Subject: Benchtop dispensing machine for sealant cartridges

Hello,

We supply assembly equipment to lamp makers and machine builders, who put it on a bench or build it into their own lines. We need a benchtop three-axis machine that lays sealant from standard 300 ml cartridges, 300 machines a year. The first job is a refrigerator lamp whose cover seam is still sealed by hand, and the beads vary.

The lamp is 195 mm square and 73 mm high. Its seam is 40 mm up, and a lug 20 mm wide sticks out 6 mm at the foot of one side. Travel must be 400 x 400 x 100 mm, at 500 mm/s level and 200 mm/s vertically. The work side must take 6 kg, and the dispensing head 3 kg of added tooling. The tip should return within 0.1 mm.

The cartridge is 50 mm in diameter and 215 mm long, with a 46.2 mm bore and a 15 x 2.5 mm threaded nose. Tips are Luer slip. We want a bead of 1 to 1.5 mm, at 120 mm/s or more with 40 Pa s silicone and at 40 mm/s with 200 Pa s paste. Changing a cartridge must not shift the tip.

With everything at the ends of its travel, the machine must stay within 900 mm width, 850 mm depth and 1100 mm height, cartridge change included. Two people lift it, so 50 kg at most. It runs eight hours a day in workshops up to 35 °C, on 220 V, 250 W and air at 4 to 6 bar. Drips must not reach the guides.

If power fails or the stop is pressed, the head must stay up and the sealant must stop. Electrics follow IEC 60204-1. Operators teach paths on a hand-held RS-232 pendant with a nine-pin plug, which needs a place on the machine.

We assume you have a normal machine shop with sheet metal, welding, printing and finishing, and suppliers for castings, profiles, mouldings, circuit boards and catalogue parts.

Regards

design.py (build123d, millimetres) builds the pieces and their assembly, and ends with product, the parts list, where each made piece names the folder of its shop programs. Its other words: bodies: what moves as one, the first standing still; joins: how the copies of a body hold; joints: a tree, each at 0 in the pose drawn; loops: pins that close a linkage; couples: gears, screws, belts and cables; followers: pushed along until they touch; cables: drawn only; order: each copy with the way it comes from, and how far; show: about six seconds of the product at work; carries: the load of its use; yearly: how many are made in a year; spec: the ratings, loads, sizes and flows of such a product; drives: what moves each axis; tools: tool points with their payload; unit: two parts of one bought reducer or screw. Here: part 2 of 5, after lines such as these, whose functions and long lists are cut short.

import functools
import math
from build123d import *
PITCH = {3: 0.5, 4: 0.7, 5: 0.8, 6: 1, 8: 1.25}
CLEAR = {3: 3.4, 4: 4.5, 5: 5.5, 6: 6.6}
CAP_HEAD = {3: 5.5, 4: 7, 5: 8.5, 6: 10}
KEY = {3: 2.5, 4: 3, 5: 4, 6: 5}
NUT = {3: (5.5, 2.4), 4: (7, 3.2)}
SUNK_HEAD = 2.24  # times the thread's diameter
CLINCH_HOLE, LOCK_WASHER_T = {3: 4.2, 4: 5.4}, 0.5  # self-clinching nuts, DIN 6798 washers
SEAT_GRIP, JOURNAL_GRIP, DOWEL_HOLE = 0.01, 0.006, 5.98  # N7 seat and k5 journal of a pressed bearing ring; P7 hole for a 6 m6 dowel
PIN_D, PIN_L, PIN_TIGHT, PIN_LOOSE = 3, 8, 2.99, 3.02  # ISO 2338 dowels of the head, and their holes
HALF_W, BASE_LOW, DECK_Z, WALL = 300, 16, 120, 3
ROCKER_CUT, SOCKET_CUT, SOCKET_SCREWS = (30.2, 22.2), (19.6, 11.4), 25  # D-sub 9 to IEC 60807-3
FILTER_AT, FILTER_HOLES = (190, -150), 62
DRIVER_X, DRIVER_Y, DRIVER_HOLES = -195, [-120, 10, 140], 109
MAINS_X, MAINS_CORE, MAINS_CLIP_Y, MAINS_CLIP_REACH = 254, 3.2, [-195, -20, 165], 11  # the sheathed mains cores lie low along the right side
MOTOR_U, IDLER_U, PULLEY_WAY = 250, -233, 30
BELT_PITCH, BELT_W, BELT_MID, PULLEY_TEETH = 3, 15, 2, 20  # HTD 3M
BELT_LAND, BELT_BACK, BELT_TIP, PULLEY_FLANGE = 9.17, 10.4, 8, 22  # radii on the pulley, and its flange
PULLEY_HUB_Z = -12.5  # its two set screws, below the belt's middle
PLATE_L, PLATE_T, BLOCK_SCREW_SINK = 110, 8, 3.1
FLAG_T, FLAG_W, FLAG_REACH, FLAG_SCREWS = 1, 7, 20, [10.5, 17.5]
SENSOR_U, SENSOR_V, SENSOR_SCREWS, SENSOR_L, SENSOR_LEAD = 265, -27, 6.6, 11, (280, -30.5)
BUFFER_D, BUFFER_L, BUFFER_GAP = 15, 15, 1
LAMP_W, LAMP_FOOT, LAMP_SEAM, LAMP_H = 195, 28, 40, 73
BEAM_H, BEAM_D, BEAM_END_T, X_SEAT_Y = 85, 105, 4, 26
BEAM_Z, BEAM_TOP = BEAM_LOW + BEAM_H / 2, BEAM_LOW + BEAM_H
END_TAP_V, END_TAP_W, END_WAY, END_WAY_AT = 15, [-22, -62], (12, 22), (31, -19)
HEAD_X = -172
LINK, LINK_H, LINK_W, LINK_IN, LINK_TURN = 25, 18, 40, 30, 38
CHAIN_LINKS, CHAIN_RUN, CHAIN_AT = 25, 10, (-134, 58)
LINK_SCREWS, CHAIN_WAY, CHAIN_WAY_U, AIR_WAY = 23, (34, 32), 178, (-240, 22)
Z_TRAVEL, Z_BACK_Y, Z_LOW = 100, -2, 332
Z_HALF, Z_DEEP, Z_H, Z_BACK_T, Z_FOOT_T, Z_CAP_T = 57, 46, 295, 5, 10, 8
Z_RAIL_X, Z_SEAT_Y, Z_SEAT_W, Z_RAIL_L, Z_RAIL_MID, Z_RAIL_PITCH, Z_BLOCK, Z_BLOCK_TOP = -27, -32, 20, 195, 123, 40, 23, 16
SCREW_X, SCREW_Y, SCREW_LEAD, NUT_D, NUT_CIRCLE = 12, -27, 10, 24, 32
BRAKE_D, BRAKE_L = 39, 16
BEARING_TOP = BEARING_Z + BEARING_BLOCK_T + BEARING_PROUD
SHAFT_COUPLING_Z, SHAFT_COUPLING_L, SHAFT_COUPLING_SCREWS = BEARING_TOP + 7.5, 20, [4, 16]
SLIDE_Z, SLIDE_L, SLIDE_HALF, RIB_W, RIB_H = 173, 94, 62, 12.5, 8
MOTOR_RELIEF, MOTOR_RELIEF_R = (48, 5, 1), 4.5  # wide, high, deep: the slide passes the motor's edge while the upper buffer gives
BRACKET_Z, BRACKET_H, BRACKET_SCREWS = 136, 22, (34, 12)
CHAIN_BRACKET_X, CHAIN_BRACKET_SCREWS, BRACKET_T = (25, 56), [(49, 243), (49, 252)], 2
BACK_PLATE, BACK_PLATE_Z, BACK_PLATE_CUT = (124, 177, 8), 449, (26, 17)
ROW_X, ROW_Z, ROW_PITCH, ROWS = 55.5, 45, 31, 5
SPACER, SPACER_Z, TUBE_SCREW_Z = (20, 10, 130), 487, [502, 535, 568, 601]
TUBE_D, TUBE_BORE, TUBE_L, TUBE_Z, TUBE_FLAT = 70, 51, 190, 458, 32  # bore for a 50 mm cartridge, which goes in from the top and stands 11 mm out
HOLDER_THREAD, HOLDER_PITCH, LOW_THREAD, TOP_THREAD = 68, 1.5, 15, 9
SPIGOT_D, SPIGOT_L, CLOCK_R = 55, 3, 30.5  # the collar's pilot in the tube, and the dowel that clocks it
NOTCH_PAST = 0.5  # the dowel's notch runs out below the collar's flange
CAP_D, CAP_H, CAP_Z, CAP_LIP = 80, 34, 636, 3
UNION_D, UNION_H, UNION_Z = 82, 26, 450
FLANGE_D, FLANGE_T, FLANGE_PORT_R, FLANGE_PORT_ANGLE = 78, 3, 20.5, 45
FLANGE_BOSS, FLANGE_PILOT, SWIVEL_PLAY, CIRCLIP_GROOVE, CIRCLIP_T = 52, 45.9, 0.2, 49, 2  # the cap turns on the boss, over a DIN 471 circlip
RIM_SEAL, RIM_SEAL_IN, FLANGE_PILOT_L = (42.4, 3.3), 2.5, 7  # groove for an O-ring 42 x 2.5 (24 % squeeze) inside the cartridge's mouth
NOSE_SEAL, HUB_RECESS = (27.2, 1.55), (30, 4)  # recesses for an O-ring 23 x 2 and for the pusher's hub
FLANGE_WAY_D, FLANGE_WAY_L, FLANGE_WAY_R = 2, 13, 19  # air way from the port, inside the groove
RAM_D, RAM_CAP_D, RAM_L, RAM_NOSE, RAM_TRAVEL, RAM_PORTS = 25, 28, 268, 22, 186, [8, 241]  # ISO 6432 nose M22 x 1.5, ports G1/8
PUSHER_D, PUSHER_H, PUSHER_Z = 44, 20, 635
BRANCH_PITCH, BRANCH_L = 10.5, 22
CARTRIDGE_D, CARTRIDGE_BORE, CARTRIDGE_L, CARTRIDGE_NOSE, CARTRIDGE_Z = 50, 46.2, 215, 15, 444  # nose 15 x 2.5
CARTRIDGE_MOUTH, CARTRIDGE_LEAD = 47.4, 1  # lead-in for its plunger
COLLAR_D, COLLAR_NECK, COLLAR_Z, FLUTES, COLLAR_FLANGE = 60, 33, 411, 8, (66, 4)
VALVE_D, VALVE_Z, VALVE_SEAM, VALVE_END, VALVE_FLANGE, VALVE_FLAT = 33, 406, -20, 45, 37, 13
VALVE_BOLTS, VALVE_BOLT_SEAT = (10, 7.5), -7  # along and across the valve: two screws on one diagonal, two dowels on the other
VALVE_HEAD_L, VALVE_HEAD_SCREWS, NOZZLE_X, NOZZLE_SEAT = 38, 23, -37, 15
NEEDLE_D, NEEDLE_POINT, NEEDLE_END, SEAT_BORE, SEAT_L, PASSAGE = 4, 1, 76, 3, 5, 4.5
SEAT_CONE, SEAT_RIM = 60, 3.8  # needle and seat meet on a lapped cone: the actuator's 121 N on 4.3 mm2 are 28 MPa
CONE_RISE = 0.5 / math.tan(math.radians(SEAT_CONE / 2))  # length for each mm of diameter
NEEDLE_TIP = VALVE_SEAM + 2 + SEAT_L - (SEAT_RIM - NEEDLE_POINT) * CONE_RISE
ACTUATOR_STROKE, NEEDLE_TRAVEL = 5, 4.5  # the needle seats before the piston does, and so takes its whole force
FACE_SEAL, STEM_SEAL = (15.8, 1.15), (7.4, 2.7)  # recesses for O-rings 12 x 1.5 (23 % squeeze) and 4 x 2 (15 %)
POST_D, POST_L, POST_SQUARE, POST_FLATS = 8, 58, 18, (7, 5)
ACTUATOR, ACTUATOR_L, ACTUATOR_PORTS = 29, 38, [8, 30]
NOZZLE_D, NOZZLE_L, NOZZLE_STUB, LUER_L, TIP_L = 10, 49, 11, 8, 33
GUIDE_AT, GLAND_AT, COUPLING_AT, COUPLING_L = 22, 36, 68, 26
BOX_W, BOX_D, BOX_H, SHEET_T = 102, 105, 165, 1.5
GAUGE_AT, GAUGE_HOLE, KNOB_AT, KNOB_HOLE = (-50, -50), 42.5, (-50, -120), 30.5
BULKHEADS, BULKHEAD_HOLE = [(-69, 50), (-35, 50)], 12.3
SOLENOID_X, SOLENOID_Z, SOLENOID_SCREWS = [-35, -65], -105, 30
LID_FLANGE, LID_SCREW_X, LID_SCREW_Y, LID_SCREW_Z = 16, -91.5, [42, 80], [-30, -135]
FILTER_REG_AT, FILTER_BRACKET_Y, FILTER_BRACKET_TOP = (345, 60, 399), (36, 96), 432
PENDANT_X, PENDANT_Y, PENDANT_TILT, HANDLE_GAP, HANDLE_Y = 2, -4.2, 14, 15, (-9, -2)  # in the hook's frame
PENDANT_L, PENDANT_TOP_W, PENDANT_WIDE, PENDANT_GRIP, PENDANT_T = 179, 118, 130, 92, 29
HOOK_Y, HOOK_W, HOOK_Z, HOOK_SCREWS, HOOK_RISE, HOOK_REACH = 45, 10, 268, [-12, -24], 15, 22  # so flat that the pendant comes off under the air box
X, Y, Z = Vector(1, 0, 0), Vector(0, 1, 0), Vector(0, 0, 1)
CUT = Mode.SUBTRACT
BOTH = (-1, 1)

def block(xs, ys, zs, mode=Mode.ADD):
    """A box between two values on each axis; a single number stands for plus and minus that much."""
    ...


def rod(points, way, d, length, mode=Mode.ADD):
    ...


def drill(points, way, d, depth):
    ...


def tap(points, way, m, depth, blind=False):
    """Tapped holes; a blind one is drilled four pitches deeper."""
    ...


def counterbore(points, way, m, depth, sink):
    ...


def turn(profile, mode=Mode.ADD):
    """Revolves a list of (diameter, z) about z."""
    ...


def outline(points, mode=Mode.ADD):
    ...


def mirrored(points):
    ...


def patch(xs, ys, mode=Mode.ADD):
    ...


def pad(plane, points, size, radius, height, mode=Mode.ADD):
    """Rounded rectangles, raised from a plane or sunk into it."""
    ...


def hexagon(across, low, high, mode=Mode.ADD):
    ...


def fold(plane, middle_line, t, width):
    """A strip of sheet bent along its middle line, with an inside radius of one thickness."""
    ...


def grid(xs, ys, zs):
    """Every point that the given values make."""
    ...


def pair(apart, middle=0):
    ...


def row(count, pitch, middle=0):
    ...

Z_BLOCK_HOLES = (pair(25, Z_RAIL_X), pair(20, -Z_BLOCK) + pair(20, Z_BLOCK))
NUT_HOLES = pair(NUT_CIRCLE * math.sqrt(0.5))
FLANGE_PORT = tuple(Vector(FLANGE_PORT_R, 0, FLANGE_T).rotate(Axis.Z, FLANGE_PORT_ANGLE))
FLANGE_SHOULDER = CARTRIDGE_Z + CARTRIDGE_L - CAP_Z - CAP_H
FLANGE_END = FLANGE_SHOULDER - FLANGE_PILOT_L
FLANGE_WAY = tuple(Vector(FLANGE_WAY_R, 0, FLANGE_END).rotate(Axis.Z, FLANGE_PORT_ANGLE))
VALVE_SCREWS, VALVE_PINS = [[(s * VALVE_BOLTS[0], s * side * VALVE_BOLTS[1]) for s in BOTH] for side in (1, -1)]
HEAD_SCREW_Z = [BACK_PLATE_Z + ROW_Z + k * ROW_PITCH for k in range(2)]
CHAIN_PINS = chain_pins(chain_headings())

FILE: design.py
def make_z_slide():
    wide, high, deep = MOTOR_RELIEF
    with BuildPart() as slide:
        block(SLIDE_HALF, (-PLATE_T, 0), SLIDE_L / 2)
        counterbore(grid(Z_BLOCK_HOLES[0], -PLATE_T, Z_BLOCK_HOLES[1]), Y, 3, PLATE_T, 3.4)
        counterbore(grid(pair(BRACKET_SCREWS[0], SCREW_X), -PLATE_T, pair(BRACKET_SCREWS[1], BRACKET_Z + BRACKET_H / 2 - SLIDE_Z)), Y, 4, PLATE_T, 4.2)
        for s in BOTH:
            block((s * SLIDE_HALF, s * (SLIDE_HALF - RIB_W)), (-PLATE_T - RIB_H, 0), SLIDE_L / 2)
        tap(grid(pair(2 * ROW_X), -PLATE_T - RIB_H, [z - Z_LOW - SLIDE_Z for z in HEAD_SCREW_Z]), Y, 5, PLATE_T + RIB_H)
        tap(grid([Z_RAIL_X - v for v in FLAG_SCREWS], -PLATE_T / 2, SLIDE_L / 2), -Z, 3, 6, blind=True)
        pad(Plane.XZ, [(SCREW_X, SLIDE_L / 2)], (wide, 2 * high), MOTOR_RELIEF_R, deep, CUT)
    return slide.part


def make_chain_bracket():
    """In the Z unit's frame; the chain's last link hangs under it."""
    t, under, middle = BRACKET_T, CHAIN_PINS[-1][2] + LINK_H / 2 - Z_LOW, CHAIN_AT[1] - Z_BACK_Y
    with BuildPart() as bracket:
        fold(Plane.YZ.offset(CHAIN_BRACKET_X[0]), [(t / 2, CHAIN_BRACKET_SCREWS[0][1] - 5), (t / 2, under + t / 2), (middle + LINK_W / 2, under + t / 2)],
             t, CHAIN_BRACKET_X[1] - CHAIN_BRACKET_X[0])
        drill([(x, 0, z) for x, z in CHAIN_BRACKET_SCREWS], Y, CLEAR[4], t)
        drill(grid(CHAIN_PINS[-1][0] + LINK / 2 - HEAD_X, pair(LINK_SCREWS, middle), under), Z, CLEAR[3], t)
    return bracket.part


# ================================================================ head
def make_back_plate():
    (w, h, t), (cut_w, cut_h) = BACK_PLATE, BACK_PLATE_CUT
    with BuildPart() as plate:
        with BuildSketch(Plane.XZ):
            outline(mirrored([(w / 2 - cut_w, 0), (w / 2, cut_h), (w / 2, h)]))
        extrude(amount=t)
        drill(grid(pair(2 * ROW_X), 0, [ROW_Z + k * ROW_PITCH for k in range(ROWS)]), -Y, CLEAR[5], t)
        counterbore(grid(0, 0, [z - BACK_PLATE_Z for z in TUBE_SCREW_Z]), -Y, 5, t, 4)
    return plate.part


def make_holder_spacer():
    w, t, h = SPACER
    with BuildPart() as spacer:
        block(w / 2, (0, t), (0, h))
        drill(grid(0, 0, [z - SPACER_Z for z in TUBE_SCREW_Z]), Y, CLEAR[5], t)
    return spacer.part


def make_holder_tube():
    m = HOLDER_THREAD

    def neck(thread):
        """Both nuts stop short of their shoulders."""
        return [(m - 2, 0), (m, 1), (m, thread), (m - 2.4, thread), (m - 2.4, thread + 3.5), (TUBE_D, thread + 3.5)]
    low = [(TUBE_BORE, SPIGOT_L), (SPIGOT_D, SPIGOT_L), (SPIGOT_D, 0.4), (SPIGOT_D + 0.8, 0), *neck(LOW_THREAD)]
    top = [(TUBE_BORE, 1), (TUBE_BORE + 2, 0), *neck(TOP_THREAD)]
    with BuildPart() as tube:
        turn(low + [(d, TUBE_L - z) for d, z in reversed(top)])
        block(TUBE_D / 2, (TUBE_FLAT, TUBE_D), (SPACER_Z - TUBE_Z - 1, SPACER_Z - TUBE_Z + SPACER[2] + 1), CUT)
        tap(grid(0, TUBE_FLAT, [z - TUBE_Z for z in TUBE_SCREW_Z]), -Y, 5, 8)
        drill([(0, CLOCK_R, 0)], Z, PIN_TIGHT, 5)
    return tube.part


def make_holder_cap():
    """A ring nut that turns on the ram's flange, so that the ram and its tubes stand still while it is undone."""
    m, bore, thread = HOLDER_THREAD, FLANGE_BOSS + SWIVEL_PLAY, TOP_THREAD + 3
    with BuildPart() as cap:
        turn([(m, 0), (CAP_D - 2, 0), (CAP_D, 1), (CAP_D, CAP_H - 1), (CAP_D - 2, CAP_H), (bore, CAP_H), (bore, CAP_H - CAP_LIP),
              (m + 0.6, CAP_H - CAP_LIP), (m + 0.6, thread), (m, thread)])  # the relief runs up to the lip, as room to open the circlip
    return cap.part


def make_union_nut():
    m = HOLDER_THREAD
    with BuildPart() as nut:
        turn([(COLLAR_D + 0.4, 0), (UNION_D - 4, 0), (UNION_D, 2), (UNION_D, UNION_H - 1), (UNION_D - 2, UNION_H), (m, UNION_H), (m, 9), (m + 0.6, 9),
              (m + 0.6, 4), (COLLAR_D + 0.4, 4)])
    return nut.part


def make_ram_flange():
    """Bears on the cartridge's rim and seals in its bore, since the cartridge shortens under pressure; its port lets air in above the plunger."""
    (seal_d, seal_l), groove = NOSE_SEAL, -CAP_LIP - CIRCLIP_T - 0.15
    (ring_d, ring_l), (hub_d, hub_l) = RIM_SEAL, HUB_RECESS
    shoulder, ring, end = FLANGE_SHOULDER, FLANGE_SHOULDER - RIM_SEAL_IN, FLANGE_END
    with BuildPart() as flange:
        turn([(RAM_NOSE, end + hub_l), (hub_d, end + hub_l), (hub_d, end), (PUSHER_D - 0.8, end), (PUSHER_D, end + 0.4), (PUSHER_D, ring - ring_l), (ring_d, ring - ring_l),
              (ring_d, ring), (FLANGE_PILOT, ring), (FLANGE_PILOT, shoulder), (FLANGE_BOSS, shoulder), (FLANGE_BOSS, groove),
              (CIRCLIP_GROOVE, groove), (CIRCLIP_GROOVE, -CAP_LIP), (FLANGE_BOSS, -CAP_LIP), (FLANGE_BOSS, SWIVEL_PLAY), (FLANGE_D, SWIVEL_PLAY),
              (FLANGE_D, FLANGE_T - 0.5), (FLANGE_D - 1, FLANGE_T), (seal_d, FLANGE_T), (seal_d, FLANGE_T - seal_l), (RAM_NOSE, FLANGE_T - seal_l)])
        tap([FLANGE_PORT], -Z, 5, 5.5, blind=True)
        drill([FLANGE_WAY], Z, FLANGE_WAY_D, FLANGE_WAY_L)
    return flange.part


def make_pusher():
    with BuildPart() as pusher:
        turn([(8, 0), (PUSHER_D - 3, 0), (PUSHER_D, 1.5), (PUSHER_D, 12), (20, 12), (20, PUSHER_H - 1), (18, PUSHER_H), (8, PUSHER_H)])
    return pusher.part


def make_outlet_collar():
    """Piloted and clocked in the tube, it stays there with the valve when the cartridge is changed."""
    seat, top, face = CARTRIDGE_Z - COLLAR_Z, TUBE_Z - COLLAR_Z, VALVE_Z + VALVE_FLAT - COLLAR_Z
    (flange_d, flange_t), pilot, rim = COLLAR_FLANGE, SPIGOT_D - 0.1, top + SPIGOT_L - 0.5
    with BuildPart() as collar:
        turn([(6, face - 4), (11, face - 4), (11.9, face - 3.5), (11.9, face), (COLLAR_NECK - 1, face), (COLLAR_NECK, face + 0.5), (COLLAR_NECK, 27), (COLLAR_D - 1, 27),
              (COLLAR_D, 27.5), (COLLAR_D, top - flange_t), (flange_d, top - flange_t), (flange_d, top), (pilot, top), (pilot, rim - 0.4), (pilot - 0.8, rim),
              (TUBE_BORE + 1, rim), (TUBE_BORE, rim - 0.5), (TUBE_BORE, seat),
              (20, seat), (20, seat - 1.5), (CARTRIDGE_NOSE, seat - 1.5), (CARTRIDGE_NOSE, seat - 16), (12.5, seat - 16), (12.5, seat - 22), (6, seat - 22)])
        with PolarLocations(COLLAR_D / 2 + 3, FLUTES):  # finger flutes
            with Locations((0, 0, 27)):
                Cylinder(5.5, 11, align=(Align.CENTER, Align.CENTER, Align.MIN), mode=CUT)
        pad(Plane.XY.offset(top), [(0, flange_d / 2)], (PIN_LOOSE, flange_d - 2 * CLOCK_R + PIN_D + 0.6), PIN_LOOSE / 2, -flange_t - NOTCH_PAST, CUT)  # notch for the tube's dowel
        tap([(*p, face) for p in VALVE_SCREWS], Z, 3, 6.5, blind=True)
        drill([(*p, face) for p in VALVE_PINS], Z, PIN_LOOSE, 5)
    return collar.part


def make_valve_body():
    """Along z from the cartridge's axis toward the actuator; +y is up."""
    a, b, (face_d, face_l), (stem_d, stem_l) = VALVE_SEAM, VALVE_END, FACE_SEAL, STEM_SEAL
    with BuildPart() as body:
        turn([(face_d, a), (VALVE_D - 1, a), (VALVE_D, a + 0.5), (VALVE_D, b - 5), (VALVE_FLANGE, b - 5), (VALVE_FLANGE, b - 0.5), (VALVE_FLANGE - 1, b), (10, b),
              (10, b - 11), (9, b - 11), (9, GUIDE_AT), (stem_d, GUIDE_AT), (stem_d, GUIDE_AT - stem_l), (4.2, GUIDE_AT - stem_l), (4.2, 14), (8, 14),
              (8, a + 2 + SEAT_L), (12, a + 2 + SEAT_L), (12, a + face_l + 0.4), (12.8, a + face_l), (face_d, a + face_l)])
        block(VALVE_D / 2, (VALVE_FLAT, VALVE_D), COLLAR_NECK / 2 + 0.5, CUT)
        drill([(0, VALVE_FLAT, 0)], -Y, face_d, face_l)
        drill([(0, VALVE_FLAT, 0)], -Y, 12, 4.5)  # takes the collar's spigot
        drill([(0, VALVE_FLAT, 0)], -Y, 6, VALVE_FLAT - 1)
        counterbore([(x, -VALVE_D / 2, z) for z, x in VALVE_SCREWS], Y, 3, VALVE_D, VALVE_D / 2 + VALVE_BOLT_SEAT)
        drill([(x, VALVE_FLAT, z) for z, x in VALVE_PINS], -Y, PIN_TIGHT, 4.5)
        tap(grid(pair(VALVE_HEAD_SCREWS), 0, a), Z, 3, 8, blind=True)
        tap(grid(pair(POST_SQUARE), pair(POST_SQUARE), b), -Z, 4, 8, blind=True)
    return body.part


def make_valve_head():
    n, out = VALVE_HEAD_L, NOZZLE_X - VALVE_SEAM
    with BuildPart() as head:
        turn([(0, -n), (VALVE_D - 2, -n), (VALVE_D, 1 - n), (VALVE_D, -0.5), (VALVE_D - 1, 0), (11.9, 0), (11.9, 1.7), (11.3, 2), (PASSAGE, 2), (PASSAGE, out), (0, out)])
        drill([(0, -VALVE_D / 2, out)], Y, NOZZLE_D + 2.5, VALVE_D / 2 - NOZZLE_SEAT)
        with Locations(Plane((0, -NOZZLE_SEAT, out), z_dir=-Y)):
            CounterSinkHole(4.5, 4.8, 2.2, 90)  # for an O-ring 6.5 x 1.5, with its lead-in
        drill([(0, -NOZZLE_SEAT, out)], Y, 8, NOZZLE_STUB + 1.5)  # M8 x 1 outlet
        drill([(0, -NOZZLE_SEAT, out)], Y, 7, NOZZLE_SEAT + 3)
        counterbore(grid(pair(VALVE_HEAD_SCREWS), 0, -n), Z, 3, n, 14)
    return head.part


def make_valve_seat():
    with BuildPart() as seat:
        turn([(SEAT_BORE, 0), (11.9, 0), (11.9, 1.5), (9.6, 1.5), (9.6, 3.5), (11.9, 3.5), (11.9, SEAT_L - 0.3), (11.3, SEAT_L), (SEAT_RIM, SEAT_L),
              (SEAT_BORE, SEAT_L - (SEAT_RIM - SEAT_BORE) * CONE_RISE)])
    return seat.part


def make_needle_guide():
    """Guides the stem and shuts its O-ring in."""
    bore, length = NEEDLE_D + 0.08, GLAND_AT - GUIDE_AT
    with BuildPart() as guide:
        turn([(bore, 0), (8.3, 0), (8.9, 0.3), (8.9, length), (bore, length)])
    return guide.part


def make_gland():
    with BuildPart() as gland:
        turn([(4.2, 0), (8.8, 0), (10, 0.6), (10, 9), (8.6, 9), (8.6, 11), (14, 11), (14, 15.5), (13, 16), (4.2, 16)])
        for s in BOTH:
            block(7, (s * 6, s * 8), (11, 16), CUT)
    return gland.part


def make_needle():
    """From ground bar."""
    end = NEEDLE_END - NEEDLE_TIP
    with BuildPart() as needle:
        turn([(0, 0), (NEEDLE_POINT, 0), (NEEDLE_D, (NEEDLE_D - NEEDLE_POINT) * CONE_RISE), (NEEDLE_D, end - 0.5), (3, end), (0, end)])
    return needle.part


def make_needle_coupling():
    n = COUPLING_L
    with BuildPart() as coupling:
        turn([(0, 0), (9, 0), (10, 0.5), (10, 11), (7, 12.5), (7, n), (3, n), (3, n + 1.2), (4, n + 1.2), (4, n + 6.5), (3, n + 7), (0, n + 7)])
        tap([(0, 0, 0)], Z, 4, 10, blind=True)
        for s in BOTH:
            block((s * 4, s * 6), 5, (0, 7), CUT)
    return coupling.part


def make_valve_post():
    with BuildPart() as post:
        turn([(0, -7), (3, -7), (4, -6.5), (4, -1.2), (3, -1.2), (3, 0), (POST_D, 0), (POST_D, POST_L - 0.4), (POST_D - 0.8, POST_L), (0, POST_L)])
        tap([(0, 0, POST_L)], -Z, 3, 8, blind=True)
        for s in BOTH:  # spanner flats
            block((s * POST_FLATS[0] / 2, s * POST_D), POST_D, (POST_L - POST_FLATS[1], POST_L), CUT)
    return post.part


def make_nozzle():
    tip = -NOZZLE_L - LUER_L
    with BuildPart() as nozzle:
        turn([(2.8, tip), (4, tip), (4 + 0.06 * LUER_L, -NOZZLE_L), (NOZZLE_D - 2, -NOZZLE_L), (NOZZLE_D, 1 - NOZZLE_L), (NOZZLE_D, 0), (6.6, 0), (6.6, 2),
              (8, 2), (8, NOZZLE_STUB - 0.6), (6.8, NOZZLE_STUB), (PASSAGE, NOZZLE_STUB), (PASSAGE, -41), (2.8, -41.3)])  # ISO 80369-7 Luer cone
    return nozzle.part


# ================================================================ air box, brackets
def make_air_box():
    t, left, front = SHEET_T, SHEET_T + 0.5 - BOX_W, SHEET_T + 0.5
    with BuildPart() as box:
        fold(Plane.XY.offset(2 * t - BOX_H), [(-t / 2, front), (-t / 2, BOX_D - t / 2), (left, BOX_D - t / 2)], t, BOX_H - 4 * t)
        fold(Plane.XZ.offset(2 * t - BOX_D), [(left, -t / 2), (-t / 2, -t / 2), (-t / 2, t / 2 - BOX_H), (left, t / 2 - BOX_H)], t, BOX_D - 2 * t - front)
        block((left, -3 * t), (BOX_D - t, BOX_D), (-BOX_H, 0))  # the walls widen past the bends to close the corners
        for z in (-t, -BOX_H):
            block((left, -3 * t), (front, BOX_D - front), (z, z + t))
        drill([(*p, 0) for p in BULKHEADS], -Z, BULKHEAD_HOLE, t)
        drill(grid(0, [X_SEAT_Y - w for w in END_TAP_W], pair(2 * END_TAP_V, -BEAM_H / 2)), -X, CLEAR[4], t)
        pad(Plane.YZ, [(X_SEAT_Y - END_WAY_AT[1], z) for z in pair(2 * END_WAY_AT[0], -BEAM_H / 2)], END_WAY[::-1], 4, -t, CUT)
        drill(grid(SOLENOID_X, BOX_D, pair(SOLENOID_SCREWS, SOLENOID_Z)) + grid(LID_SCREW_X, BOX_D, LID_SCREW_Z), -Y, CLEAR[3], t)
        drill(grid(LID_SCREW_X, LID_SCREW_Y, -BOX_H), Z, CLEAR[3], t)
    return box.part


def make_air_box_lid():
    """The front and the left side, in the air box's frame."""
    t, face, tip = SHEET_T, SHEET_T / 2 - BOX_W, LID_FLANGE - BOX_W
    ys, zs = (LID_SCREW_Y[0] - 10, LID_SCREW_Y[1] + 10), (LID_SCREW_Z[1] - 10, LID_SCREW_Z[0] + 10)
    with BuildPart() as lid:
        fold(Plane.XY.offset(-BOX_H), [(0, t / 2), (face, t / 2), (face, BOX_D)], t, BOX_H)
        drill([(GAUGE_AT[0], 0, GAUGE_AT[1])], Y, GAUGE_HOLE, t)
        drill([(KNOB_AT[0], 0, KNOB_AT[1])], Y, KNOB_HOLE, t)
        block((-BOX_W, 0), (BOX_D - 4 * t, BOX_D), (zs[0] - t, zs[1] + t), CUT)
        block((-BOX_W, 0), (ys[0] - t, ys[1] + t), (-BOX_H, 4 * t - BOX_H), CUT)
        fold(Plane.XY.offset(zs[0]), [(face, BOX_D - 10), (face, BOX_D - 1.5 * t), (tip, BOX_D - 1.5 * t)], t, zs[1] - zs[0])
        fold(Plane.XZ.offset(-ys[1]), [(face, 10 - BOX_H), (face, 1.5 * t - BOX_H), (tip, 1.5 * t - BOX_H)], t, ys[1] - ys[0])
        drill(grid(LID_SCREW_X, BOX_D - t, LID_SCREW_Z), -Y, CLINCH_HOLE[3], t)
        drill(grid(LID_SCREW_X, LID_SCREW_Y, t - BOX_H), Z, CLINCH_HOLE[3], t)
    return lid.part


def make_inlet_bracket():
    """From the regulator's axis, on the underside."""
    (x, y, z), t = FILTER_REG_AT, BRACKET_T
    with BuildPart() as bracket:
        fold(Plane.XZ.offset(y - FILTER_BRACKET_Y[1]), [(HALF_W - x + t / 2, FILTER_BRACKET_TOP - z), (HALF_W - x + t / 2, t / 2), (22, t / 2)],
             t, FILTER_BRACKET_Y[1] - FILTER_BRACKET_Y[0])
        drill([(0, 0, 0)], Z, KNOB_HOLE, t)
        drill(grid(HALF_W - x, [X_SEAT_Y - w - y for w in END_TAP_W], BEAM_Z - END_TAP_V - z), X, CLEAR[4], t)
    return bracket.part


def make_pendant_hook():
    """On the left column's outer face; -y is outward."""
    t = BRACKET_T
    with BuildPart() as hook:
        fold(Plane.YZ.offset(-HOOK_W / 2), [(-t / 2, HOOK_SCREWS[1] - 5), (-t / 2, 0), (-t / 2 - HOOK_REACH, HOOK_REACH * math.tan(math.radians(HOOK_RISE)))], t, HOOK_W)
        drill(grid(0, 0, HOOK_SCREWS), -Y, CLEAR[3], t)
    return hook.part


# ================================================================ standard parts
@functools.cache
def make_screw(name):
    standard, size = name.split()
    m, length = map(int, size[1:].split("x"))
    shank = [(0, -length), (m - PITCH[m], -length), (m, PITCH[m] / 2 - length)]
    with BuildPart() as screw:
        if standard == "ISO4762":
            turn(shank + [(m, 0), (CAP_HEAD[m], 0), (CAP_HEAD[m], 0.9 * m), (CAP_HEAD[m] - 0.2 * m, m), (0, m)])
            hexagon(KEY[m], 0.45 * m, m, CUT)
        elif standard == "ISO7380":
            turn(shank + [(m, 0), (1.9 * m, 0), (1.9 * m, 0.08 * m), (1.6 * m, 0.3 * m), (0.85 * m, 0.55 * m), (0, 0.55 * m)])
            hexagon(0.62 * m, 0.15 * m, m, CUT)
        elif standard == "ISO10642":
            turn(shank + [(m, (1 - SUNK_HEAD) * m / 2), (SUNK_HEAD * m, 0), (0, 0)])
            hexagon(0.62 * m, -0.4 * m, 0, CUT)
        else:
            turn(shank + [(m, 0), (0, 0)])
            hexagon(m / 2, -m / 2, 0, CUT)
    return screw.part


def make_nut(m):
    with BuildPart() as nut:
        hexagon(NUT[m][0], 0, NUT[m][1])
        drill([(0, 0, 0)], Z, m, NUT[m][1])
    return nut.part


def make_round(profile):
    with BuildPart() as piece:
        turn(profile)
    return piece.part


def make_ring(bore, d, low, high):
    return make_round([(bore, low), (d, low), (d, high), (bore, high)])


def make_panel_nut(bore, across, low, high):
    with BuildPart() as nut:
        hexagon(across, low, high)
        drill([(0, 0, low)], Z, bore, high - low)
    return nut.part


def make_grommet(bore, hole, wall):
    rim = hole + min(4, 0.4 * hole)
    return make_round([(bore, 1.5), (rim - 1, 1.5), (rim, 0), (hole, 0), (hole, -wall), (hole + 0.8, -wall), (hole - 1, -wall - 1.5), (bore, -wall - 1.5)])


def make_way_grommet():
    wall = BEAM_END_T + SHEET_T
    with BuildPart() as grommet:
        for lip, low, height, mode in ((0, -wall, wall, Mode.ADD), (1.5, 0, 1.5, Mode.ADD), (0.4, -wall - 1, 1, Mode.ADD), (-1, -wall - 1, wall + 2.5, CUT)):
            pad(Plane.XY.offset(low), [(0, 0)], [side + 2 * lip for side in END_WAY], 4 + lip, height, mode)
    return grommet.part


def make_o_ring(bore, cord):
    with BuildPart() as ring:
        Torus((bore + cord) / 2, cord / 2)
    return ring.part


def make_clinch_nut(m, d, h):
    return make_round([(m, -0.9), (CLINCH_HOLE[m], -0.9), (CLINCH_HOLE[m], 0), (d, 0), (d, h), (m, h)])


def make_clip():
    with BuildPart() as clip:
        turn([(4, 0), (9, 0), (9, 0.7), (4, 0.7)])
        block((0, 5), 1.65, 1, CUT)
    return clip.part


def make_circlip():
    with BuildPart() as clip:
        with BuildSketch():
            with Locations((-1, 0)):
                Circle(CIRCLIP_GROOVE / 2 + 4.2)
            with Locations(*[(CIRCLIP_GROOVE / 2 + 3, y) for y in pair(10)]):
                Circle(3.6)
                Circle(1.25, mode=CUT)
            Circle(CIRCLIP_GROOVE / 2, mode=CUT)
            patch((0, FLANGE_BOSS), 1.5, CUT)
        extrude(amount=-CIRCLIP_T)
    return clip.part


def make_dowel(d, length):
    return make_round([(0, 0), (0.8 * d, 0), (d, 0.1 * d), (d, length - 0.1 * d), (0.8 * d, length), (0, length)])


def make_mains_clip():
    """Its screw stands at the origin, and its loop takes two cores side by side."""
    loop, middle = (2 * MAINS_CORE + 0.4, MAINS_CORE + 0.4), (MAINS_CLIP_REACH, MAINS_CORE / 2 + 1.2)
    with BuildPart() as clip:
        block((-5, MAINS_CLIP_REACH), 5, (0, 2))
        pad(Plane.XZ.offset(-5), [middle], [side + 2 for side in loop], 3, 10)
        pad(Plane.XZ.offset(-5), [middle], loop, 2, 10, CUT)
        drill([(0, 0, 0)], Z, 4.3, 2)
    return clip.part


# ================================================================ bought motion parts
def rail_section(w, h, play):
    a, waist = w / 2 + play, w / 2 - 1 + play
    outline(mirrored([(a, -play), (a, 0.45 * h), (waist, 0.58 * h), (waist, 0.68 * h), (a, 0.8 * h), (a, h + play)]))


def make_rail(w, h, length, pitch):
    with BuildPart() as rail:
        with BuildSketch(Plane.YZ):
            rail_section(w, h, 0)
        extrude(amount=length / 2, both=True)
        with Locations(*grid(row(length // pitch + 1, pitch), 0, h)):
            CounterBoreHole(1.75, 3, 4.5)
    return rail.part


def make_rail_block(w, h, size, top, holes):
    length, width, steel = size
    with BuildPart() as carriage:
        block(steel / 2, width / 2, (top / 4, top))
        block(length / 2, width / 2 - 0.4, (top / 4, top - 0.5))  # end caps with wipers
        with BuildSketch(Plane.YZ):
            rail_section(w, h, 0.04)
        extrude(amount=length, both=True, mode=CUT)
        tap(grid(*map(pair, holes), top), -Z, 3, 4)
    return carriage.part


def make_stepper(side, length, holes, pilot, shaft, reach):
    corners = grid(pair(holes), pair(holes), 0)
    with BuildPart() as motor:
        block(side / 2, side / 2, (-length, 0))
        chamfer(motor.edges().filter_by(Axis.Z), 3)
        if side > 50:  # through holes, with room for the screws behind the flange
            drill(corners, -Z, 5.1, 5)
            pad(Plane.XY.offset(-5), [(1.2 * x, 1.2 * y) for x, y, _ in corners], (19, 19), 4.5, -length, CUT)
        else:
            tap(corners, -Z, 3, 4.5)
        rod([(0, 0, 0)], Z, pilot, 1.6)
        block((-side / 2 - 1.5, -side / 2), 8, (3 - length, 11 - length))  # socket for the lead's keyed plug
        block((-side / 2 - 1.5, 3 - side / 2), 6.8, (4.5 - length, 9.5 - length), CUT)
        turn([(0, 3 - length), (shaft + 0.06, 3 - length), (shaft + 0.06, 12 - length), (26.4, 12 - length), (26.4, -10), (shaft + 0.06, -10), (shaft + 0.06, 2), (0, 2)], CUT)
    return motor.part

def make_stepper_rotor(side, length, holes, pilot, shaft, reach):
    with BuildPart() as rotor:
        turn([(0, 4 - length), (shaft, 4 - length), (shaft, 12.1 - length), (26, 12.1 - length), (26, -10.1), (shaft, -10.1), (shaft, reach - 0.4), (shaft - 0.8, reach), (0, reach)])
        block(shaft, (shaft / 2 - 0.5, shaft), (3, reach), CUT)
    return rotor.part


def make_brake():
    """On the motor's rear end; its springs apply it when its coil has no current."""
    with BuildPart() as brake:
        turn([(0, -BRAKE_L), (BRAKE_D - 2, -BRAKE_L), (BRAKE_D, 1 - BRAKE_L), (BRAKE_D, 0), (0, 0)])
        rod([(1 - BRAKE_D / 2, 0, -BRAKE_L / 2)], -X, 5, 2)  # lead outlet
    return brake.part


def make_buffer():
    return make_round([(0, -6), (3.3, -6), (4, -5.6), (4, 0), (BUFFER_D, 0), (BUFFER_D, BUFFER_L), (0, BUFFER_L)])


def make_pulley():
    with BuildPart() as pulley:
        turn([(8, -16.5), (16, -16.5), (16, -9), (PULLEY_FLANGE, -9), (PULLEY_FLANGE, -8), (2 * BELT_LAND, -8), (2 * BELT_LAND, 8), (PULLEY_FLANGE, 8), (PULLEY_FLANGE, 9), (8, 9)])
        with PolarLocations(BELT_TIP + 0.9, PULLEY_TEETH):
            Cylinder(1.08, 16, mode=CUT)
        for way in (X, Y):
            tap([way * 8 + Z * PULLEY_HUB_Z], -way, 4, 6)
    return pulley.part


def make_belt():
    """Round the motor's pulley at the origin and the idler."""
    span = MOTOR_U - IDLER_U
    runs, turns = range(0, span, BELT_PITCH), [360 / PULLEY_TEETH * k for k in range(PULLEY_TEETH // 2)]
    teeth = [(-u, 0) for u in runs] + [(-span, a) for a in turns] + [(u - span, 180) for u in runs] + [(0, 180 + a) for a in turns]
    tooth = [(0.88, BELT_LAND), (0.55, BELT_TIP), (-0.55, BELT_TIP), (-0.88, BELT_LAND)]
    inside = [Vector(p).rotate(Axis.Z, a) + X * u for u, a in teeth for p in tooth]
    with BuildPart() as belt:
        with BuildSketch():
            with Locations((-span / 2, 0)):
                SlotCenterToCenter(span, 2 * BELT_BACK)
            add(Face(Wire.make_polygon(inside)), mode=CUT)
        extrude(amount=BELT_W)
    return belt.part


def make_sensor():
    with BuildPart() as sensor:
        block((-4, SENSOR_L), 6.7, (0, 3))
        block((3.2, 9), 6.7, (0, 20.5))
        block((3.2, 9), 2.5, (11, 21), CUT)
        drill(grid(0, pair(SENSOR_SCREWS), 0), Z, 3.2, 3)
    return sensor.part


def make_ball_screw():
    top, journal = BEARING_TOP, 6 + JOURNAL_GRIP
    with BuildPart() as screw:
        turn([(0, 3.5), (5.2, 3.5), (journal, 4), (journal, Z_FOOT_T), (9, Z_FOOT_T), (12, Z_FOOT_T + 1.5), (12, top - 14), (8, top - 14), (8, top + 7.2), (6, top + 7.2),
              (6, top + 15.5), (5, top + 16), (0, top + 16)])
        block(3, (-2.5, -4), (top + 8.5, top + 16), CUT)
    return screw.part


def make_ball_nut():
    with BuildPart() as nut:
        turn([(12, -10), (40, -10), (40, 0), (NUT_D, 0), (NUT_D, 29.5), (NUT_D - 1, 30), (12, 30)])
        block(20, 15, 40, Mode.INTERSECT)
        drill(grid(NUT_HOLES, NUT_HOLES, 0), -Z, CLEAR[4], 10)
    return nut.part


def make_lock_nut():
    with BuildPart() as nut:
        rod([(0, 0, 0)], Z, 11.5, 2.5)
        hexagon(13, 2.5, 7)
        drill([(0, 0, 0)], Z, 8, 7)
    return nut.part


def make_shaft_coupling():
    n = SHAFT_COUPLING_L
    with BuildPart() as coupling:
        turn([(6, 0), (19, 0), (19, n), (5, n), (5, n / 2), (6, n / 2)])
        for z in row(3, 2, n / 2):
            turn([(11, z - 0.3), (19, z - 0.3), (19, z + 0.3), (11, z + 0.3)], CUT)
        tap(grid(0, -9.5, SHAFT_COUPLING_SCREWS), Y, 3, 9)
    return coupling.part


def make_chain_link(end=False):
    """From the pin at the origin along x; -z is the outside of the loop. The end links are open and have screw holes."""
    h, inner, outer = LINK_H / 2, LINK_IN / 2, LINK_W / 2
    step, floor = (inner + outer) / 2, 2.5
    with BuildPart() as link:
        for s in BOTH:
            block((h + 0.5, LINK - h - 0.5), (s * inner, s * outer), h)
            block((0, h + 1), (s * (step + 0.1), s * outer), h)
            rod([(0, s * outer, 0)], Y * -s, LINK_H, outer - step - 0.1)
            drill([(0, s * outer, 0)], Y * -s, 6.2, outer - step)
            block((LINK - h - 1, LINK), (s * inner, s * (step - 0.1)), h)
            rod([(LINK, s * inner, 0)], Y * s, LINK_H, step - inner - 0.1)
            rod([(LINK, s * inner, 0)], Y * s, 6, outer - inner)
        for xs, zs in [((2, LINK - 2), (-h, floor - h))] + [((4, LINK - 4), (h - 2.5, h))] * (not end):
            block(xs, inner - 0.3, zs)
            block((h + 0.5, xs[1]), inner, zs)
        if end:
            drill(grid(LINK / 2, pair(LINK_SCREWS), -h), Z, CLEAR[3], floor)
    return link.part


# ================================================================ bought pneumatics, cartridge, lamp
def make_ram_cylinder():
    with BuildPart() as body:
        turn([(8.1, -12), (RAM_NOSE - 1.5, -12), (RAM_NOSE, -11), (RAM_NOSE, 0), (RAM_CAP_D + 2, 0), (RAM_CAP_D + 2, 14), (RAM_D, 16), (RAM_D, 230), (RAM_D - 1, 231),
              (RAM_CAP_D - 2, 231), (RAM_CAP_D - 2, RAM_L - 3), (RAM_CAP_D - 8, RAM_L), (0, RAM_L), (0, 234), (20, 234), (20, 14), (8.1, 14)])
        with Locations(Rot(0, 0, -35)):  # rear pivot eye
            for s in BOTH:
                block(15, (s * 8, s * 15), (RAM_L - 19, RAM_L), CUT)
            drill([(0, -15, RAM_L - 10)], Y, 8, 30)
        for z in RAM_PORTS:
            drill([(0, 12, z)], Y, 15.4, 4)
            drill([(0, 12, z)], -Y, RAM_ELBOW_D, 7)
    return body.part


def make_ram_rod():
    return make_round([(0, -34), (7, -34), (8, -33.5), (8, 214), (19.9, 214), (19.9, 234), (0, 234)])


def make_actuator():
    """From its front face along z; the ports face +y."""
    with BuildPart() as body:
        pad(Plane.XY, [(0, 0)], (ACTUATOR, ACTUATOR), 2.5, ACTUATOR_L)
        turn([(0, 0), (8.1, 0), (8.1, 12), (16, 12), (16, 26), (0, 26)], CUT)
        counterbore(grid(pair(POST_SQUARE), pair(POST_SQUARE), ACTUATOR_L), -Z, 3, ACTUATOR_L, 3.5)
        tap(grid(0, ACTUATOR / 2, ACTUATOR_PORTS), -Y, 5, 5)
    return body.part


def make_actuator_rod():
    end = -4.5 - ACTUATOR_STROKE
    return make_round([(4, end), (8, end), (8, 12), (15.9, 12), (15.9, 26 - ACTUATOR_STROKE), (0, 26 - ACTUATOR_STROKE), (0, end + 9), (4, end + 9)])


def make_tip():
    return make_round([(4 + 0.06 * (LUER_L - 1), 0), (8, 0), (8, -2), (7, -2), (7, -12), (2.2, -TIP_L), (1.6, -TIP_L), (4, -12), (4, 1 - LUER_L)])


def make_cartridge():
    return make_round([(10, -15), (CARTRIDGE_NOSE, -15), (CARTRIDGE_NOSE, 0), (CARTRIDGE_D - 2, 0), (CARTRIDGE_D, 1), (CARTRIDGE_D, CARTRIDGE_L),
                       (CARTRIDGE_MOUTH, CARTRIDGE_L), (CARTRIDGE_BORE, CARTRIDGE_L - CARTRIDGE_LEAD), (CARTRIDGE_BORE, 2), (10, 2)])


def make_plunger():
    return make_round([(0, -3), (CARTRIDGE_BORE - 0.06, -3), (CARTRIDGE_BORE - 0.06, 18), (PUSHER_D + 0.6, 18), (PUSHER_D + 0.6, 0), (0, 0)])


def make_fluted(bore, d, low, high, flutes):
    with BuildPart() as knob:
        turn([(bore, low), (d, low), (d, high - 1.5), (d - 3, high), (bore, high)])
        with PolarLocations(d / 2 + 0.6, flutes):
            drill([(0, 0, low)], Z, 3, high - low)
    return knob.part


def make_knob(low):
    with BuildPart() as knob:
        add(make_fluted(0, 28, low, low + 31, 16))
        drill([(0, 0, low)], Z, 20, 20)
    return knob.part


def make_regulator():
    """The panel's front is z = 0."""
    with BuildPart() as body:
        pad(Plane.XY.offset(-SHEET_T), [(0, 0)], (36, 36), 5, -34)
        rod([(0, 0, -SHEET_T)], Z, 30, 12)
        rod([(0, 0, -SHEET_T)], Z, 20, 30)
        for way in (Y, -X, -Z):  # push-in inlet, outlet and gauge port
            rod([(0, 0, -24)], way, 10, 24 if way.Z == 0 else 14)
    return body.part


def make_gauge_case():
    return make_round([(0, -36), (10, -36), (10, -22), (42, -22), (42, 0), (50, 0), (49, 4), (45, 7), (42, 7), (42, 1), (2, 1), (2, 3.8), (0, 3.8)])


def make_gauge_dial():
    with BuildPart() as dial:
        turn([(3, 1), (42, 1), (42, 2), (3, 2)])
        with PolarLocations(17, 21, -45, 270, endpoint=True):
            block(2, 0.35, (1.6, 2), CUT)
    return dial.part


def make_gauge_hand():
    with BuildPart() as hand:
        rod([(0, 0, 2.2)], Z, 5, 2.4)
        with Locations(Rot(0, 0, 225)):
            block((-6, 16), 0.6, (3, 3.6))
        drill([(0, 0, 2)], Z, 2, 1.8)
    return hand.part


def make_bulkhead():
    with BuildPart() as fitting:
        turn([(4, -16), (12, -16), (12, 9), (4, 9)])
        hexagon(14, 0, 7)
        drill([(0, 0, 0)], Z, 4, 9)
    return fitting.part


def make_tee():
    with BuildPart() as tee:
        rod([(0, 0, -19)], Z, 12, 38)
        rod([(0, 0, 0)], -X, 10, 18)
        drill([(0, 0, -19)], Z, 6, 38)
        drill([(0, 0, 0)], -X, 4, 18)
    return tee.part


def make_cap_fitting():
    with BuildPart() as fitting:
        hexagon(9, 0, 8)
        turn([(0, -4), (4.2, -4), (5, -3.6), (5, 0), (9, 0), (9, 12), (0, 12)])
        drill([(0, 0, -4)], Z, 2.5, 6)
        drill([(0, 0, 1)], Z, 4, 11)
    return fitting.part


def make_ram_branch():
    """A Y that plugs into the ram's rear port along -x, and takes two tubes."""
    with BuildPart() as branch:
        rod([(1, 0, 0)], -X, RAM_ELBOW_TUBE, RAM_ELBOW_INSERT + 1)
        pad(Plane.YZ.offset(1), [(0, 0)], (BRANCH_PITCH + 10, 10), 5, BRANCH_L - 1)
        drill(grid(BRANCH_L, pair(BRANCH_PITCH), 0), -X, 4, 17)
        drill([(7, -BRANCH_PITCH / 2, 0)], Y, 2.5, BRANCH_PITCH)
        drill([(7, 0, 0)], -X, 2.5, RAM_ELBOW_INSERT + 7)
    return branch.part


def make_solenoid_valve():
    """Its back lies on y = 0."""
    with BuildPart() as valve:
        block(9, (-27, 0), 27)
        block(8, (-25, -2), (-55, -27))
        rod(grid(0, -27, row(3, 14)), -Y, 9, 7)
        drill(grid(0, -34, row(3, 14)), Y, 4, 7)
        tap(grid(0, 0, pair(SOLENOID_SCREWS)), -Y, 3, 8)
    return valve.part


FILTER_REG_PORTS = {"bonnet": ((0, 0, -10), -Z, 30), "bowl": ((0, 0, -44), Z, 30), "gauge": ((22, 0, -22), -X, 10), "inlet": ((0, -22, -24), Y, 13)}


def make_filter_regulator():
    """The bracket's underside is z = 0."""
    with BuildPart() as body:
        pad(Plane.XY.offset(-10), [(0, 0)], (44, 44), 6, -28)
        rod([(0, 0, -38)], -Z, 36, 6)
        rod([(0, 0, -24)], Y, 13, 34)
        for at, way, d in FILTER_REG_PORTS.values():
            drill([at], way, d, 6)
    return body.part


def make_slide_valve():
    with BuildPart() as valve:
        add(make_fluted(0, 28, 22, 44, 18))
        rod([(0, 0, 22)], -Z, 13, 6)
        drill([(0, 0, 44)], -Z, 13, 6)
    return valve.part


def make_inlet_coupler():
    with BuildPart() as coupler:
        turn([(0, 38), (13, 38), (13, 44), (16, 44), (16, 51), (22, 51), (22, 62), (18, 64), (13, 64), (13, 50), (0, 50)])
        hexagon(19, 44, 50)
    return coupler.part


def make_lamp_housing():
    half = LAMP_W / 2
    with BuildPart() as housing:
        with BuildSketch() as foot:
            outline(mirrored([(43, -half), (half, 42 - half), (half, half - 42), (43, half)]))
        extrude(amount=LAMP_FOOT)
        pad(Plane.XY.offset(LAMP_FOOT), [(0, 0)], (LAMP_W, LAMP_W), 26, LAMP_SEAM - LAMP_FOOT)
        pad(Plane.XY.offset(LAMP_FOOT + 2), [(0, 0)], (LAMP_W - 16, LAMP_W - 16), 18, LAMP_SEAM, CUT)
        pad(Plane.XY.offset(LAMP_SEAM - 4), [(0, 0)], (LAMP_W - 8.6, LAMP_W - 8.6), 21.7, 4, CUT)  # rebate that takes the cover
        with BuildSketch(Plane.XY.offset(2)):
            offset(foot.sketch, -2)
        extrude(amount=LAMP_FOOT, mode=CUT)
        pad(Plane.XY, [(0, -half - 2)], (20, 8), 3, 12)  # lug
    return housing.part


def make_lamp_cover():
    h = LAMP_H - LAMP_SEAM + 4
    with BuildPart() as cover:
        for wall, mode in ((0, Mode.ADD), (2, CUT)):
            with BuildPart(mode=mode) as dome:
                with BuildSketch():
                    RectangleRounded(LAMP_W - 9 - 2 * wall, LAMP_W - 9 - 2 * wall, 26 - wall)
                extrude(amount=h - wall, taper=6)
                fillet(dome.edges().group_by(Axis.Z)[-1], 18 - wall)
    return cover.part


# ================================================================ bought electrics
def make_driver():
    """Microstep driver with its terminals toward +x."""
    with BuildPart() as driver:
        block(37.5, 59, (0, 4))
        block((-37.5, 26), 49, (4, 34))
        for x in row(6, 8, -8):
            block((x - 1.5, x + 1.5), 40, (32, 34), CUT)
        drill(grid(0, pair(DRIVER_HOLES), 0), Z, CLEAR[4], 4)
    return driver.part


def make_driver_plug():
    with BuildPart() as plug:
        block((0, 12), 15.5, (0, 15))
        drill(grid(12, row(6, 5), 6), -X, 3, 6)
        drill(grid(6, row(6, 5), 15), -Z, 3.4, 2)
    return plug.part


def make_mains_filter():
    with BuildPart() as can:
        pad(Plane.XY, [(0, 0)], (44, 50), 4, 28)
        pad(Plane.XY, [(0, 0)], (14, FILTER_HOLES + 11), 5, 1)
        drill(grid(0, pair(FILTER_HOLES), 0), Z, CLEAR[4], 1)
        for x in pair(26):
            block((x - 3, x + 3), 35, (19.6, 20.4))
    return can.part


def make_stop_switch():
    with BuildPart() as switch:
        turn([(0, -14), (22, -14), (22, 1), (29, 1), (29, 7), (18, 7), (18, 11), (0, 11)])
        block(8.5, 6.5, (-36, -14))
        for x in pair(11):
            block((x - 0.4, x + 0.4), 2.4, (-43, -36))
    return switch.part


def make_mushroom():
    with BuildPart() as head:
        rod([(0, 0, 11)], Z, 40, 11)
        fillet(head.edges().group_by(Axis.Z)[-1], 6)
    return head.part


def d_shell(grow, low, high, mode):
    with BuildSketch(Plane.XY.offset(low)) as shell:
        outline(mirrored([(7.4 + grow, -4 - grow), (8.8 + grow, 4 + grow)]))
        fillet(shell.vertices(), 2)
    extrude(shell.sketch, high - low, mode=mode)


def make_socket():
    with BuildPart() as socket:
        pad(Plane.XY, [(0, 0)], (31, 12.5), 1.5, 1)
        pad(Plane.XY, [(0, 0)], (19, 10.8), 2.5, -9)
        d_shell(0, 1, 7, Mode.ADD)
        drill(grid(pair(SOCKET_SCREWS), 0, 0), Z, 3.1, 1)
    return socket.part


def make_front_plug():
    with BuildPart() as plug:
        pad(Plane.XY.offset(1), [(0, 0)], (44, 17), 4, 14)
        fillet(plug.edges().group_by(Axis.Z)[-1], 2.5)
        rod(grid(pair(SOCKET_SCREWS + 6), 0, 15), Z, 6, 4)
        d_shell(-0.02, 1, 7, CUT)
        drill(grid(pair(SOCKET_SCREWS), 0, 1), Z, 6.2, 4)
    return plug.part


def pendant_shell(front, back, edge):
    with BuildPart() as shell:
        with BuildSketch(Plane.XZ.offset(back)) as face:
            outline(mirrored([(PENDANT_TOP_W / 2, 0), (PENDANT_WIDE / 2, -70), (PENDANT_GRIP / 2, -86), (PENDANT_GRIP / 2, 3 - PENDANT_L), (20, -PENDANT_L)]))
            fillet(face.vertices(), 9)
        extrude(amount=front - back)
        fillet(shell.edges().group_by(Axis.Y)[edge], 4)
    return shell.part


def make_pendant_front():
    with BuildPart() as front:
        add(pendant_shell(PENDANT_T, 11, 0))
        pad(Plane.XZ.offset(PENDANT_T), [(0, -37)], (74, 44), 1, -1.5, CUT)
    return front.part


def make_pendant_back():
    with BuildPart() as back:
        add(pendant_shell(11, 0, -1))
        with BuildSketch(Plane.XZ.offset(-HANDLE_Y[1])) as handle:
            outline(mirrored([(41, -6), (35, HANDLE_GAP + 6)]))
            outline(mirrored([(33, -6), (28, HANDLE_GAP)]), CUT)
            fillet(handle.vertices().filter_by(lambda v: v.Y > 0), 6)
        extrude(amount=HANDLE_Y[1] - HANDLE_Y[0])
    return back.part


def make_pendant_face(points, size, radius, low=0):
    with BuildPart() as face:
        pad(Plane.XZ.offset(PENDANT_T + low), points, size, radius, 0.8)
    return face.part


def make_pendant_plug():
    with BuildPart() as plug:
        pad(Plane.XY, [(0, 0)], (34, 16), 3, -14)
        pad(Plane.XY, [(0, 0)], (17, 14), 4, -27)
        rod(grid(pair(SOCKET_SCREWS + 2), 0, 0), -Z, 7, 29)
    return plug.part


def make_earth_tag():
    with BuildPart() as tag:
        pad(Plane.XY, [(0, 0)], (8, 26), 4, 0.8)
        drill([(0, 0, 0)], Z, 4.3, 0.8)
    return tag.part


# ================================================================ catalogue units
PANEL_PUSH_BUTTON_BARREL = 22  # barrel thread, major diameter
PANEL_PUSH_BUTTON_HEAD = 25  # head diameter
PANEL_PUSH_BUTTON_HEAD_H = 2.2  # head height
PANEL_PUSH_BUTTON_BUTTON = 17  # button diameter
PANEL_PUSH_BUTTON_RAISE = 0.3  # how far the button stands above the head
PANEL_PUSH_BUTTON_TRAVEL = 3  # button travel
PANEL_PUSH_BUTTON_THREAD_L = 16  # threaded length behind the panel's front
PANEL_PUSH_BUTTON_DEPTH = 30  # depth behind the panel's front, without the tabs
PANEL_PUSH_BUTTON_TABS = [[-5.5, 0], [0, 0], [5.5, 0]]  # tabs' places, x and y
PANEL_PUSH_BUTTON_TAB_L = 7  # tab length
PANEL_PUSH_BUTTON_NUT = 25  # nut across flats
PANEL_PUSH_BUTTON_PANEL = 2  # panel thickness for which the nut is drawn
PANEL_PUSH_BUTTON_RING = []  # diameter of the light ring, on lit sizes


def make_panel_push_button_body():
    with BuildPart() as body:
        with Locations((0, 0, PANEL_PUSH_BUTTON_HEAD_H / 2)):
            Cylinder(PANEL_PUSH_BUTTON_HEAD / 2, PANEL_PUSH_BUTTON_HEAD_H)
        chamfer(body.edges().sort_by(Axis.Z)[-1], 0.8)
        with Locations((0, 0, -PANEL_PUSH_BUTTON_THREAD_L / 2)):
            Cylinder(PANEL_PUSH_BUTTON_BARREL / 2, PANEL_PUSH_BUTTON_THREAD_L)
        with Locations((0, 0, -PANEL_PUSH_BUTTON_DEPTH / 2)):
            Cylinder(PANEL_PUSH_BUTTON_BARREL / 2 - 1, PANEL_PUSH_BUTTON_DEPTH)  # plastic switch block
        with Locations(*[(x, y, -PANEL_PUSH_BUTTON_DEPTH - PANEL_PUSH_BUTTON_TAB_L / 2) for x, y in PANEL_PUSH_BUTTON_TABS]):
            Box(0.5, 2.2 if PANEL_PUSH_BUTTON_BARREL < 14 else 2.8, PANEL_PUSH_BUTTON_TAB_L)
        with Locations(*[Location((x, y, -PANEL_PUSH_BUTTON_DEPTH - PANEL_PUSH_BUTTON_TAB_L + 2), (0, 90, 0)) for x, y in PANEL_PUSH_BUTTON_TABS]):
            Cylinder(0.6, 1, mode=Mode.SUBTRACT)
        for ring in PANEL_PUSH_BUTTON_RING:  # light ring round the button
            with Locations((0, 0, PANEL_PUSH_BUTTON_HEAD_H)):
                Cylinder(ring / 2, 0.5, mode=Mode.SUBTRACT)
        with Locations((0, 0, PANEL_PUSH_BUTTON_HEAD_H - 2.6 - PANEL_PUSH_BUTTON_TRAVEL)):
            Cylinder(PANEL_PUSH_BUTTON_BUTTON / 2 + 0.1, 9, align=(Align.CENTER, Align.CENTER, Align.MIN), mode=Mode.SUBTRACT)
    return body.part


def make_panel_push_button_button():
    with BuildPart() as button:
        with Locations((0, 0, PANEL_PUSH_BUTTON_HEAD_H - 2.5)):
            Cylinder(PANEL_PUSH_BUTTON_BUTTON / 2, 2.5 + PANEL_PUSH_BUTTON_RAISE, align=(Align.CENTER, Align.CENTER, Align.MIN))
        fillet(button.edges().sort_by(Axis.Z)[-1], 0.25)
    return button.part


def make_panel_push_button_nut():
    with BuildPart() as nut:
        with BuildSketch(Plane.XY.offset(-PANEL_PUSH_BUTTON_PANEL)):
            RegularPolygon(PANEL_PUSH_BUTTON_NUT / 2, 6, major_radius=False)
            Circle(PANEL_PUSH_BUTTON_BARREL / 2 + 0.04, mode=Mode.SUBTRACT)
        extrude(amount=-3)
    return nut.part


LIT_ROCKER_SWITCH_L = 32  # rim length, in front of the panel
LIT_ROCKER_SWITCH_W = 25  # rim width
LIT_ROCKER_SWITCH_RIM = 2.2  # rim thickness
LIT_ROCKER_SWITCH_CUT_L = 30.2  # cut-out length
LIT_ROCKER_SWITCH_CUT_W = 22.2  # cut-out width
LIT_ROCKER_SWITCH_PANEL_MIN = 0.8  # thinnest panel
LIT_ROCKER_SWITCH_PANEL_MAX = 3  # thickest panel
LIT_ROCKER_SWITCH_DEPTH = 17  # body depth behind the panel's front, without the tabs
LIT_ROCKER_SWITCH_TILT = 8  # tilt of the rocker to either side
LIT_ROCKER_SWITCH_TAB_W = 6.3  # width of the push-on tabs
LIT_ROCKER_SWITCH_TAB_L = 9  # length of the tabs
LIT_ROCKER_SWITCH_TABS = [[0, -5.5], [0, 5.5], [10, -5.5], [10, 5.5]]  # tabs' places, x and y


def make_lit_rocker_switch_housing():
    with BuildPart() as housing:
        with Locations((0, 0, LIT_ROCKER_SWITCH_RIM / 2)):
            Box(LIT_ROCKER_SWITCH_L, LIT_ROCKER_SWITCH_W, LIT_ROCKER_SWITCH_RIM)
        fillet(housing.edges().filter_by(Axis.Z), 1)
        chamfer(housing.faces().sort_by(Axis.Z)[-1].edges(), 0.5)
        with Locations((0, 0, -LIT_ROCKER_SWITCH_DEPTH / 2)):
            Box(LIT_ROCKER_SWITCH_CUT_L - 0.3, LIT_ROCKER_SWITCH_CUT_W - 0.3, LIT_ROCKER_SWITCH_DEPTH)
        with BuildSketch(Plane.XZ):  # snap wedges at both ends; their slopes take every panel thickness
            end = LIT_ROCKER_SWITCH_CUT_L / 2
            Polygon((end - 0.2, -LIT_ROCKER_SWITCH_PANEL_MIN), (end + 0.1, -LIT_ROCKER_SWITCH_PANEL_MIN), (end + 0.6, -LIT_ROCKER_SWITCH_PANEL_MAX), (end - 0.2, -LIT_ROCKER_SWITCH_DEPTH * 0.65), align=None)
            mirror(about=Plane.YZ)
        extrude(amount=LIT_ROCKER_SWITCH_CUT_W * 0.22, both=True)
        with Locations((0, 0, -2.5 - LIT_ROCKER_SWITCH_L / 10)):  # well for the rocker
            Box(LIT_ROCKER_SWITCH_CUT_L - 2.3, LIT_ROCKER_SWITCH_CUT_W - 1.7, LIT_ROCKER_SWITCH_L, align=(Align.CENTER, Align.CENTER, Align.MIN), mode=Mode.SUBTRACT)
        with Locations(Location((0, 0, LIT_ROCKER_SWITCH_RIM / 2), (90, 0, 0))):
            Cylinder(0.65, LIT_ROCKER_SWITCH_CUT_W - 0.8, mode=Mode.SUBTRACT)  # the rocker's pivots snap in here
        with Locations(*[(x, y, -LIT_ROCKER_SWITCH_DEPTH - LIT_ROCKER_SWITCH_TAB_L / 2) for x, y in LIT_ROCKER_SWITCH_TABS]):
            Box(0.8, LIT_ROCKER_SWITCH_TAB_W, LIT_ROCKER_SWITCH_TAB_L)
        with Locations(*[Location((x, y, -LIT_ROCKER_SWITCH_DEPTH - LIT_ROCKER_SWITCH_TAB_L * 0.6), (0, 90, 0)) for x, y in LIT_ROCKER_SWITCH_TABS]):
            Cylinder(LIT_ROCKER_SWITCH_TAB_W / 7, 2, mode=Mode.SUBTRACT)
    return housing.part


def make_lit_rocker_switch_rocker():
    r, slope = LIT_ROCKER_SWITCH_CUT_L / 2 - 1.3, math.tan(math.radians(LIT_ROCKER_SWITCH_TILT))
    top = LIT_ROCKER_SWITCH_RIM / 2 + 0.3  # height of the V's bottom above the pivot
    with BuildPart() as level:
        with BuildSketch(Plane.XZ):
            Circle(r)
            Polygon((0, top), (r, top + r * slope), (r, -2), (-r, -2), (-r, top + r * slope), align=None, mode=Mode.INTERSECT)
        extrude(amount=LIT_ROCKER_SWITCH_CUT_W / 2 - 1, both=True)
        with Locations(Location((0, 0, 0), (90, 0, 0))):
            Cylinder(0.6, LIT_ROCKER_SWITCH_CUT_W - 0.9)
        with BuildSketch(Plane(Location((0.55 * r, 0, top + 0.55 * r * slope), (0, -LIT_ROCKER_SWITCH_TILT, 0)))):
            Rectangle(r * 0.4, 0.6)  # I: on
        extrude(amount=-0.2, mode=Mode.SUBTRACT)
        with BuildSketch(Plane(Location((-0.55 * r, 0, top + 0.55 * r * slope), (0, LIT_ROCKER_SWITCH_TILT, 0)))):
            Circle(r * 0.2)  # O: off
            Circle(r * 0.2 - 0.5, mode=Mode.SUBTRACT)
        extrude(amount=-0.2, mode=Mode.SUBTRACT)
    with BuildPart() as rocker:
        with Locations(Location((0, 0, LIT_ROCKER_SWITCH_RIM / 2), (0, -LIT_ROCKER_SWITCH_TILT, 0))):
            add(level.part)
    return rocker.part


IEC_INLET_W = 31  # overall width
IEC_INLET_H = 36  # overall height
IEC_INLET_CORE = 31  # width of the flange without its screw lugs
IEC_INLET_T = 3  # flange thickness
IEC_INLET_CUT_W = 27.5  # cut-out width
IEC_INLET_CUT_H = 32  # cut-out height
IEC_INLET_CUT_R = 2  # largest corner radius of the cut-out
IEC_INLET_SCREWS = []  # screws from the middle, along x; none if it snaps in
IEC_INLET_SCREW = 3.4  # screw hole, countersunk for M3
IEC_INLET_CLIPS = [-1, 1]  # sides with a snap, -1 and 1; none if it is screwed
IEC_INLET_PANEL = 3  # panel thickness (snap-in: exact, screwed: the most)
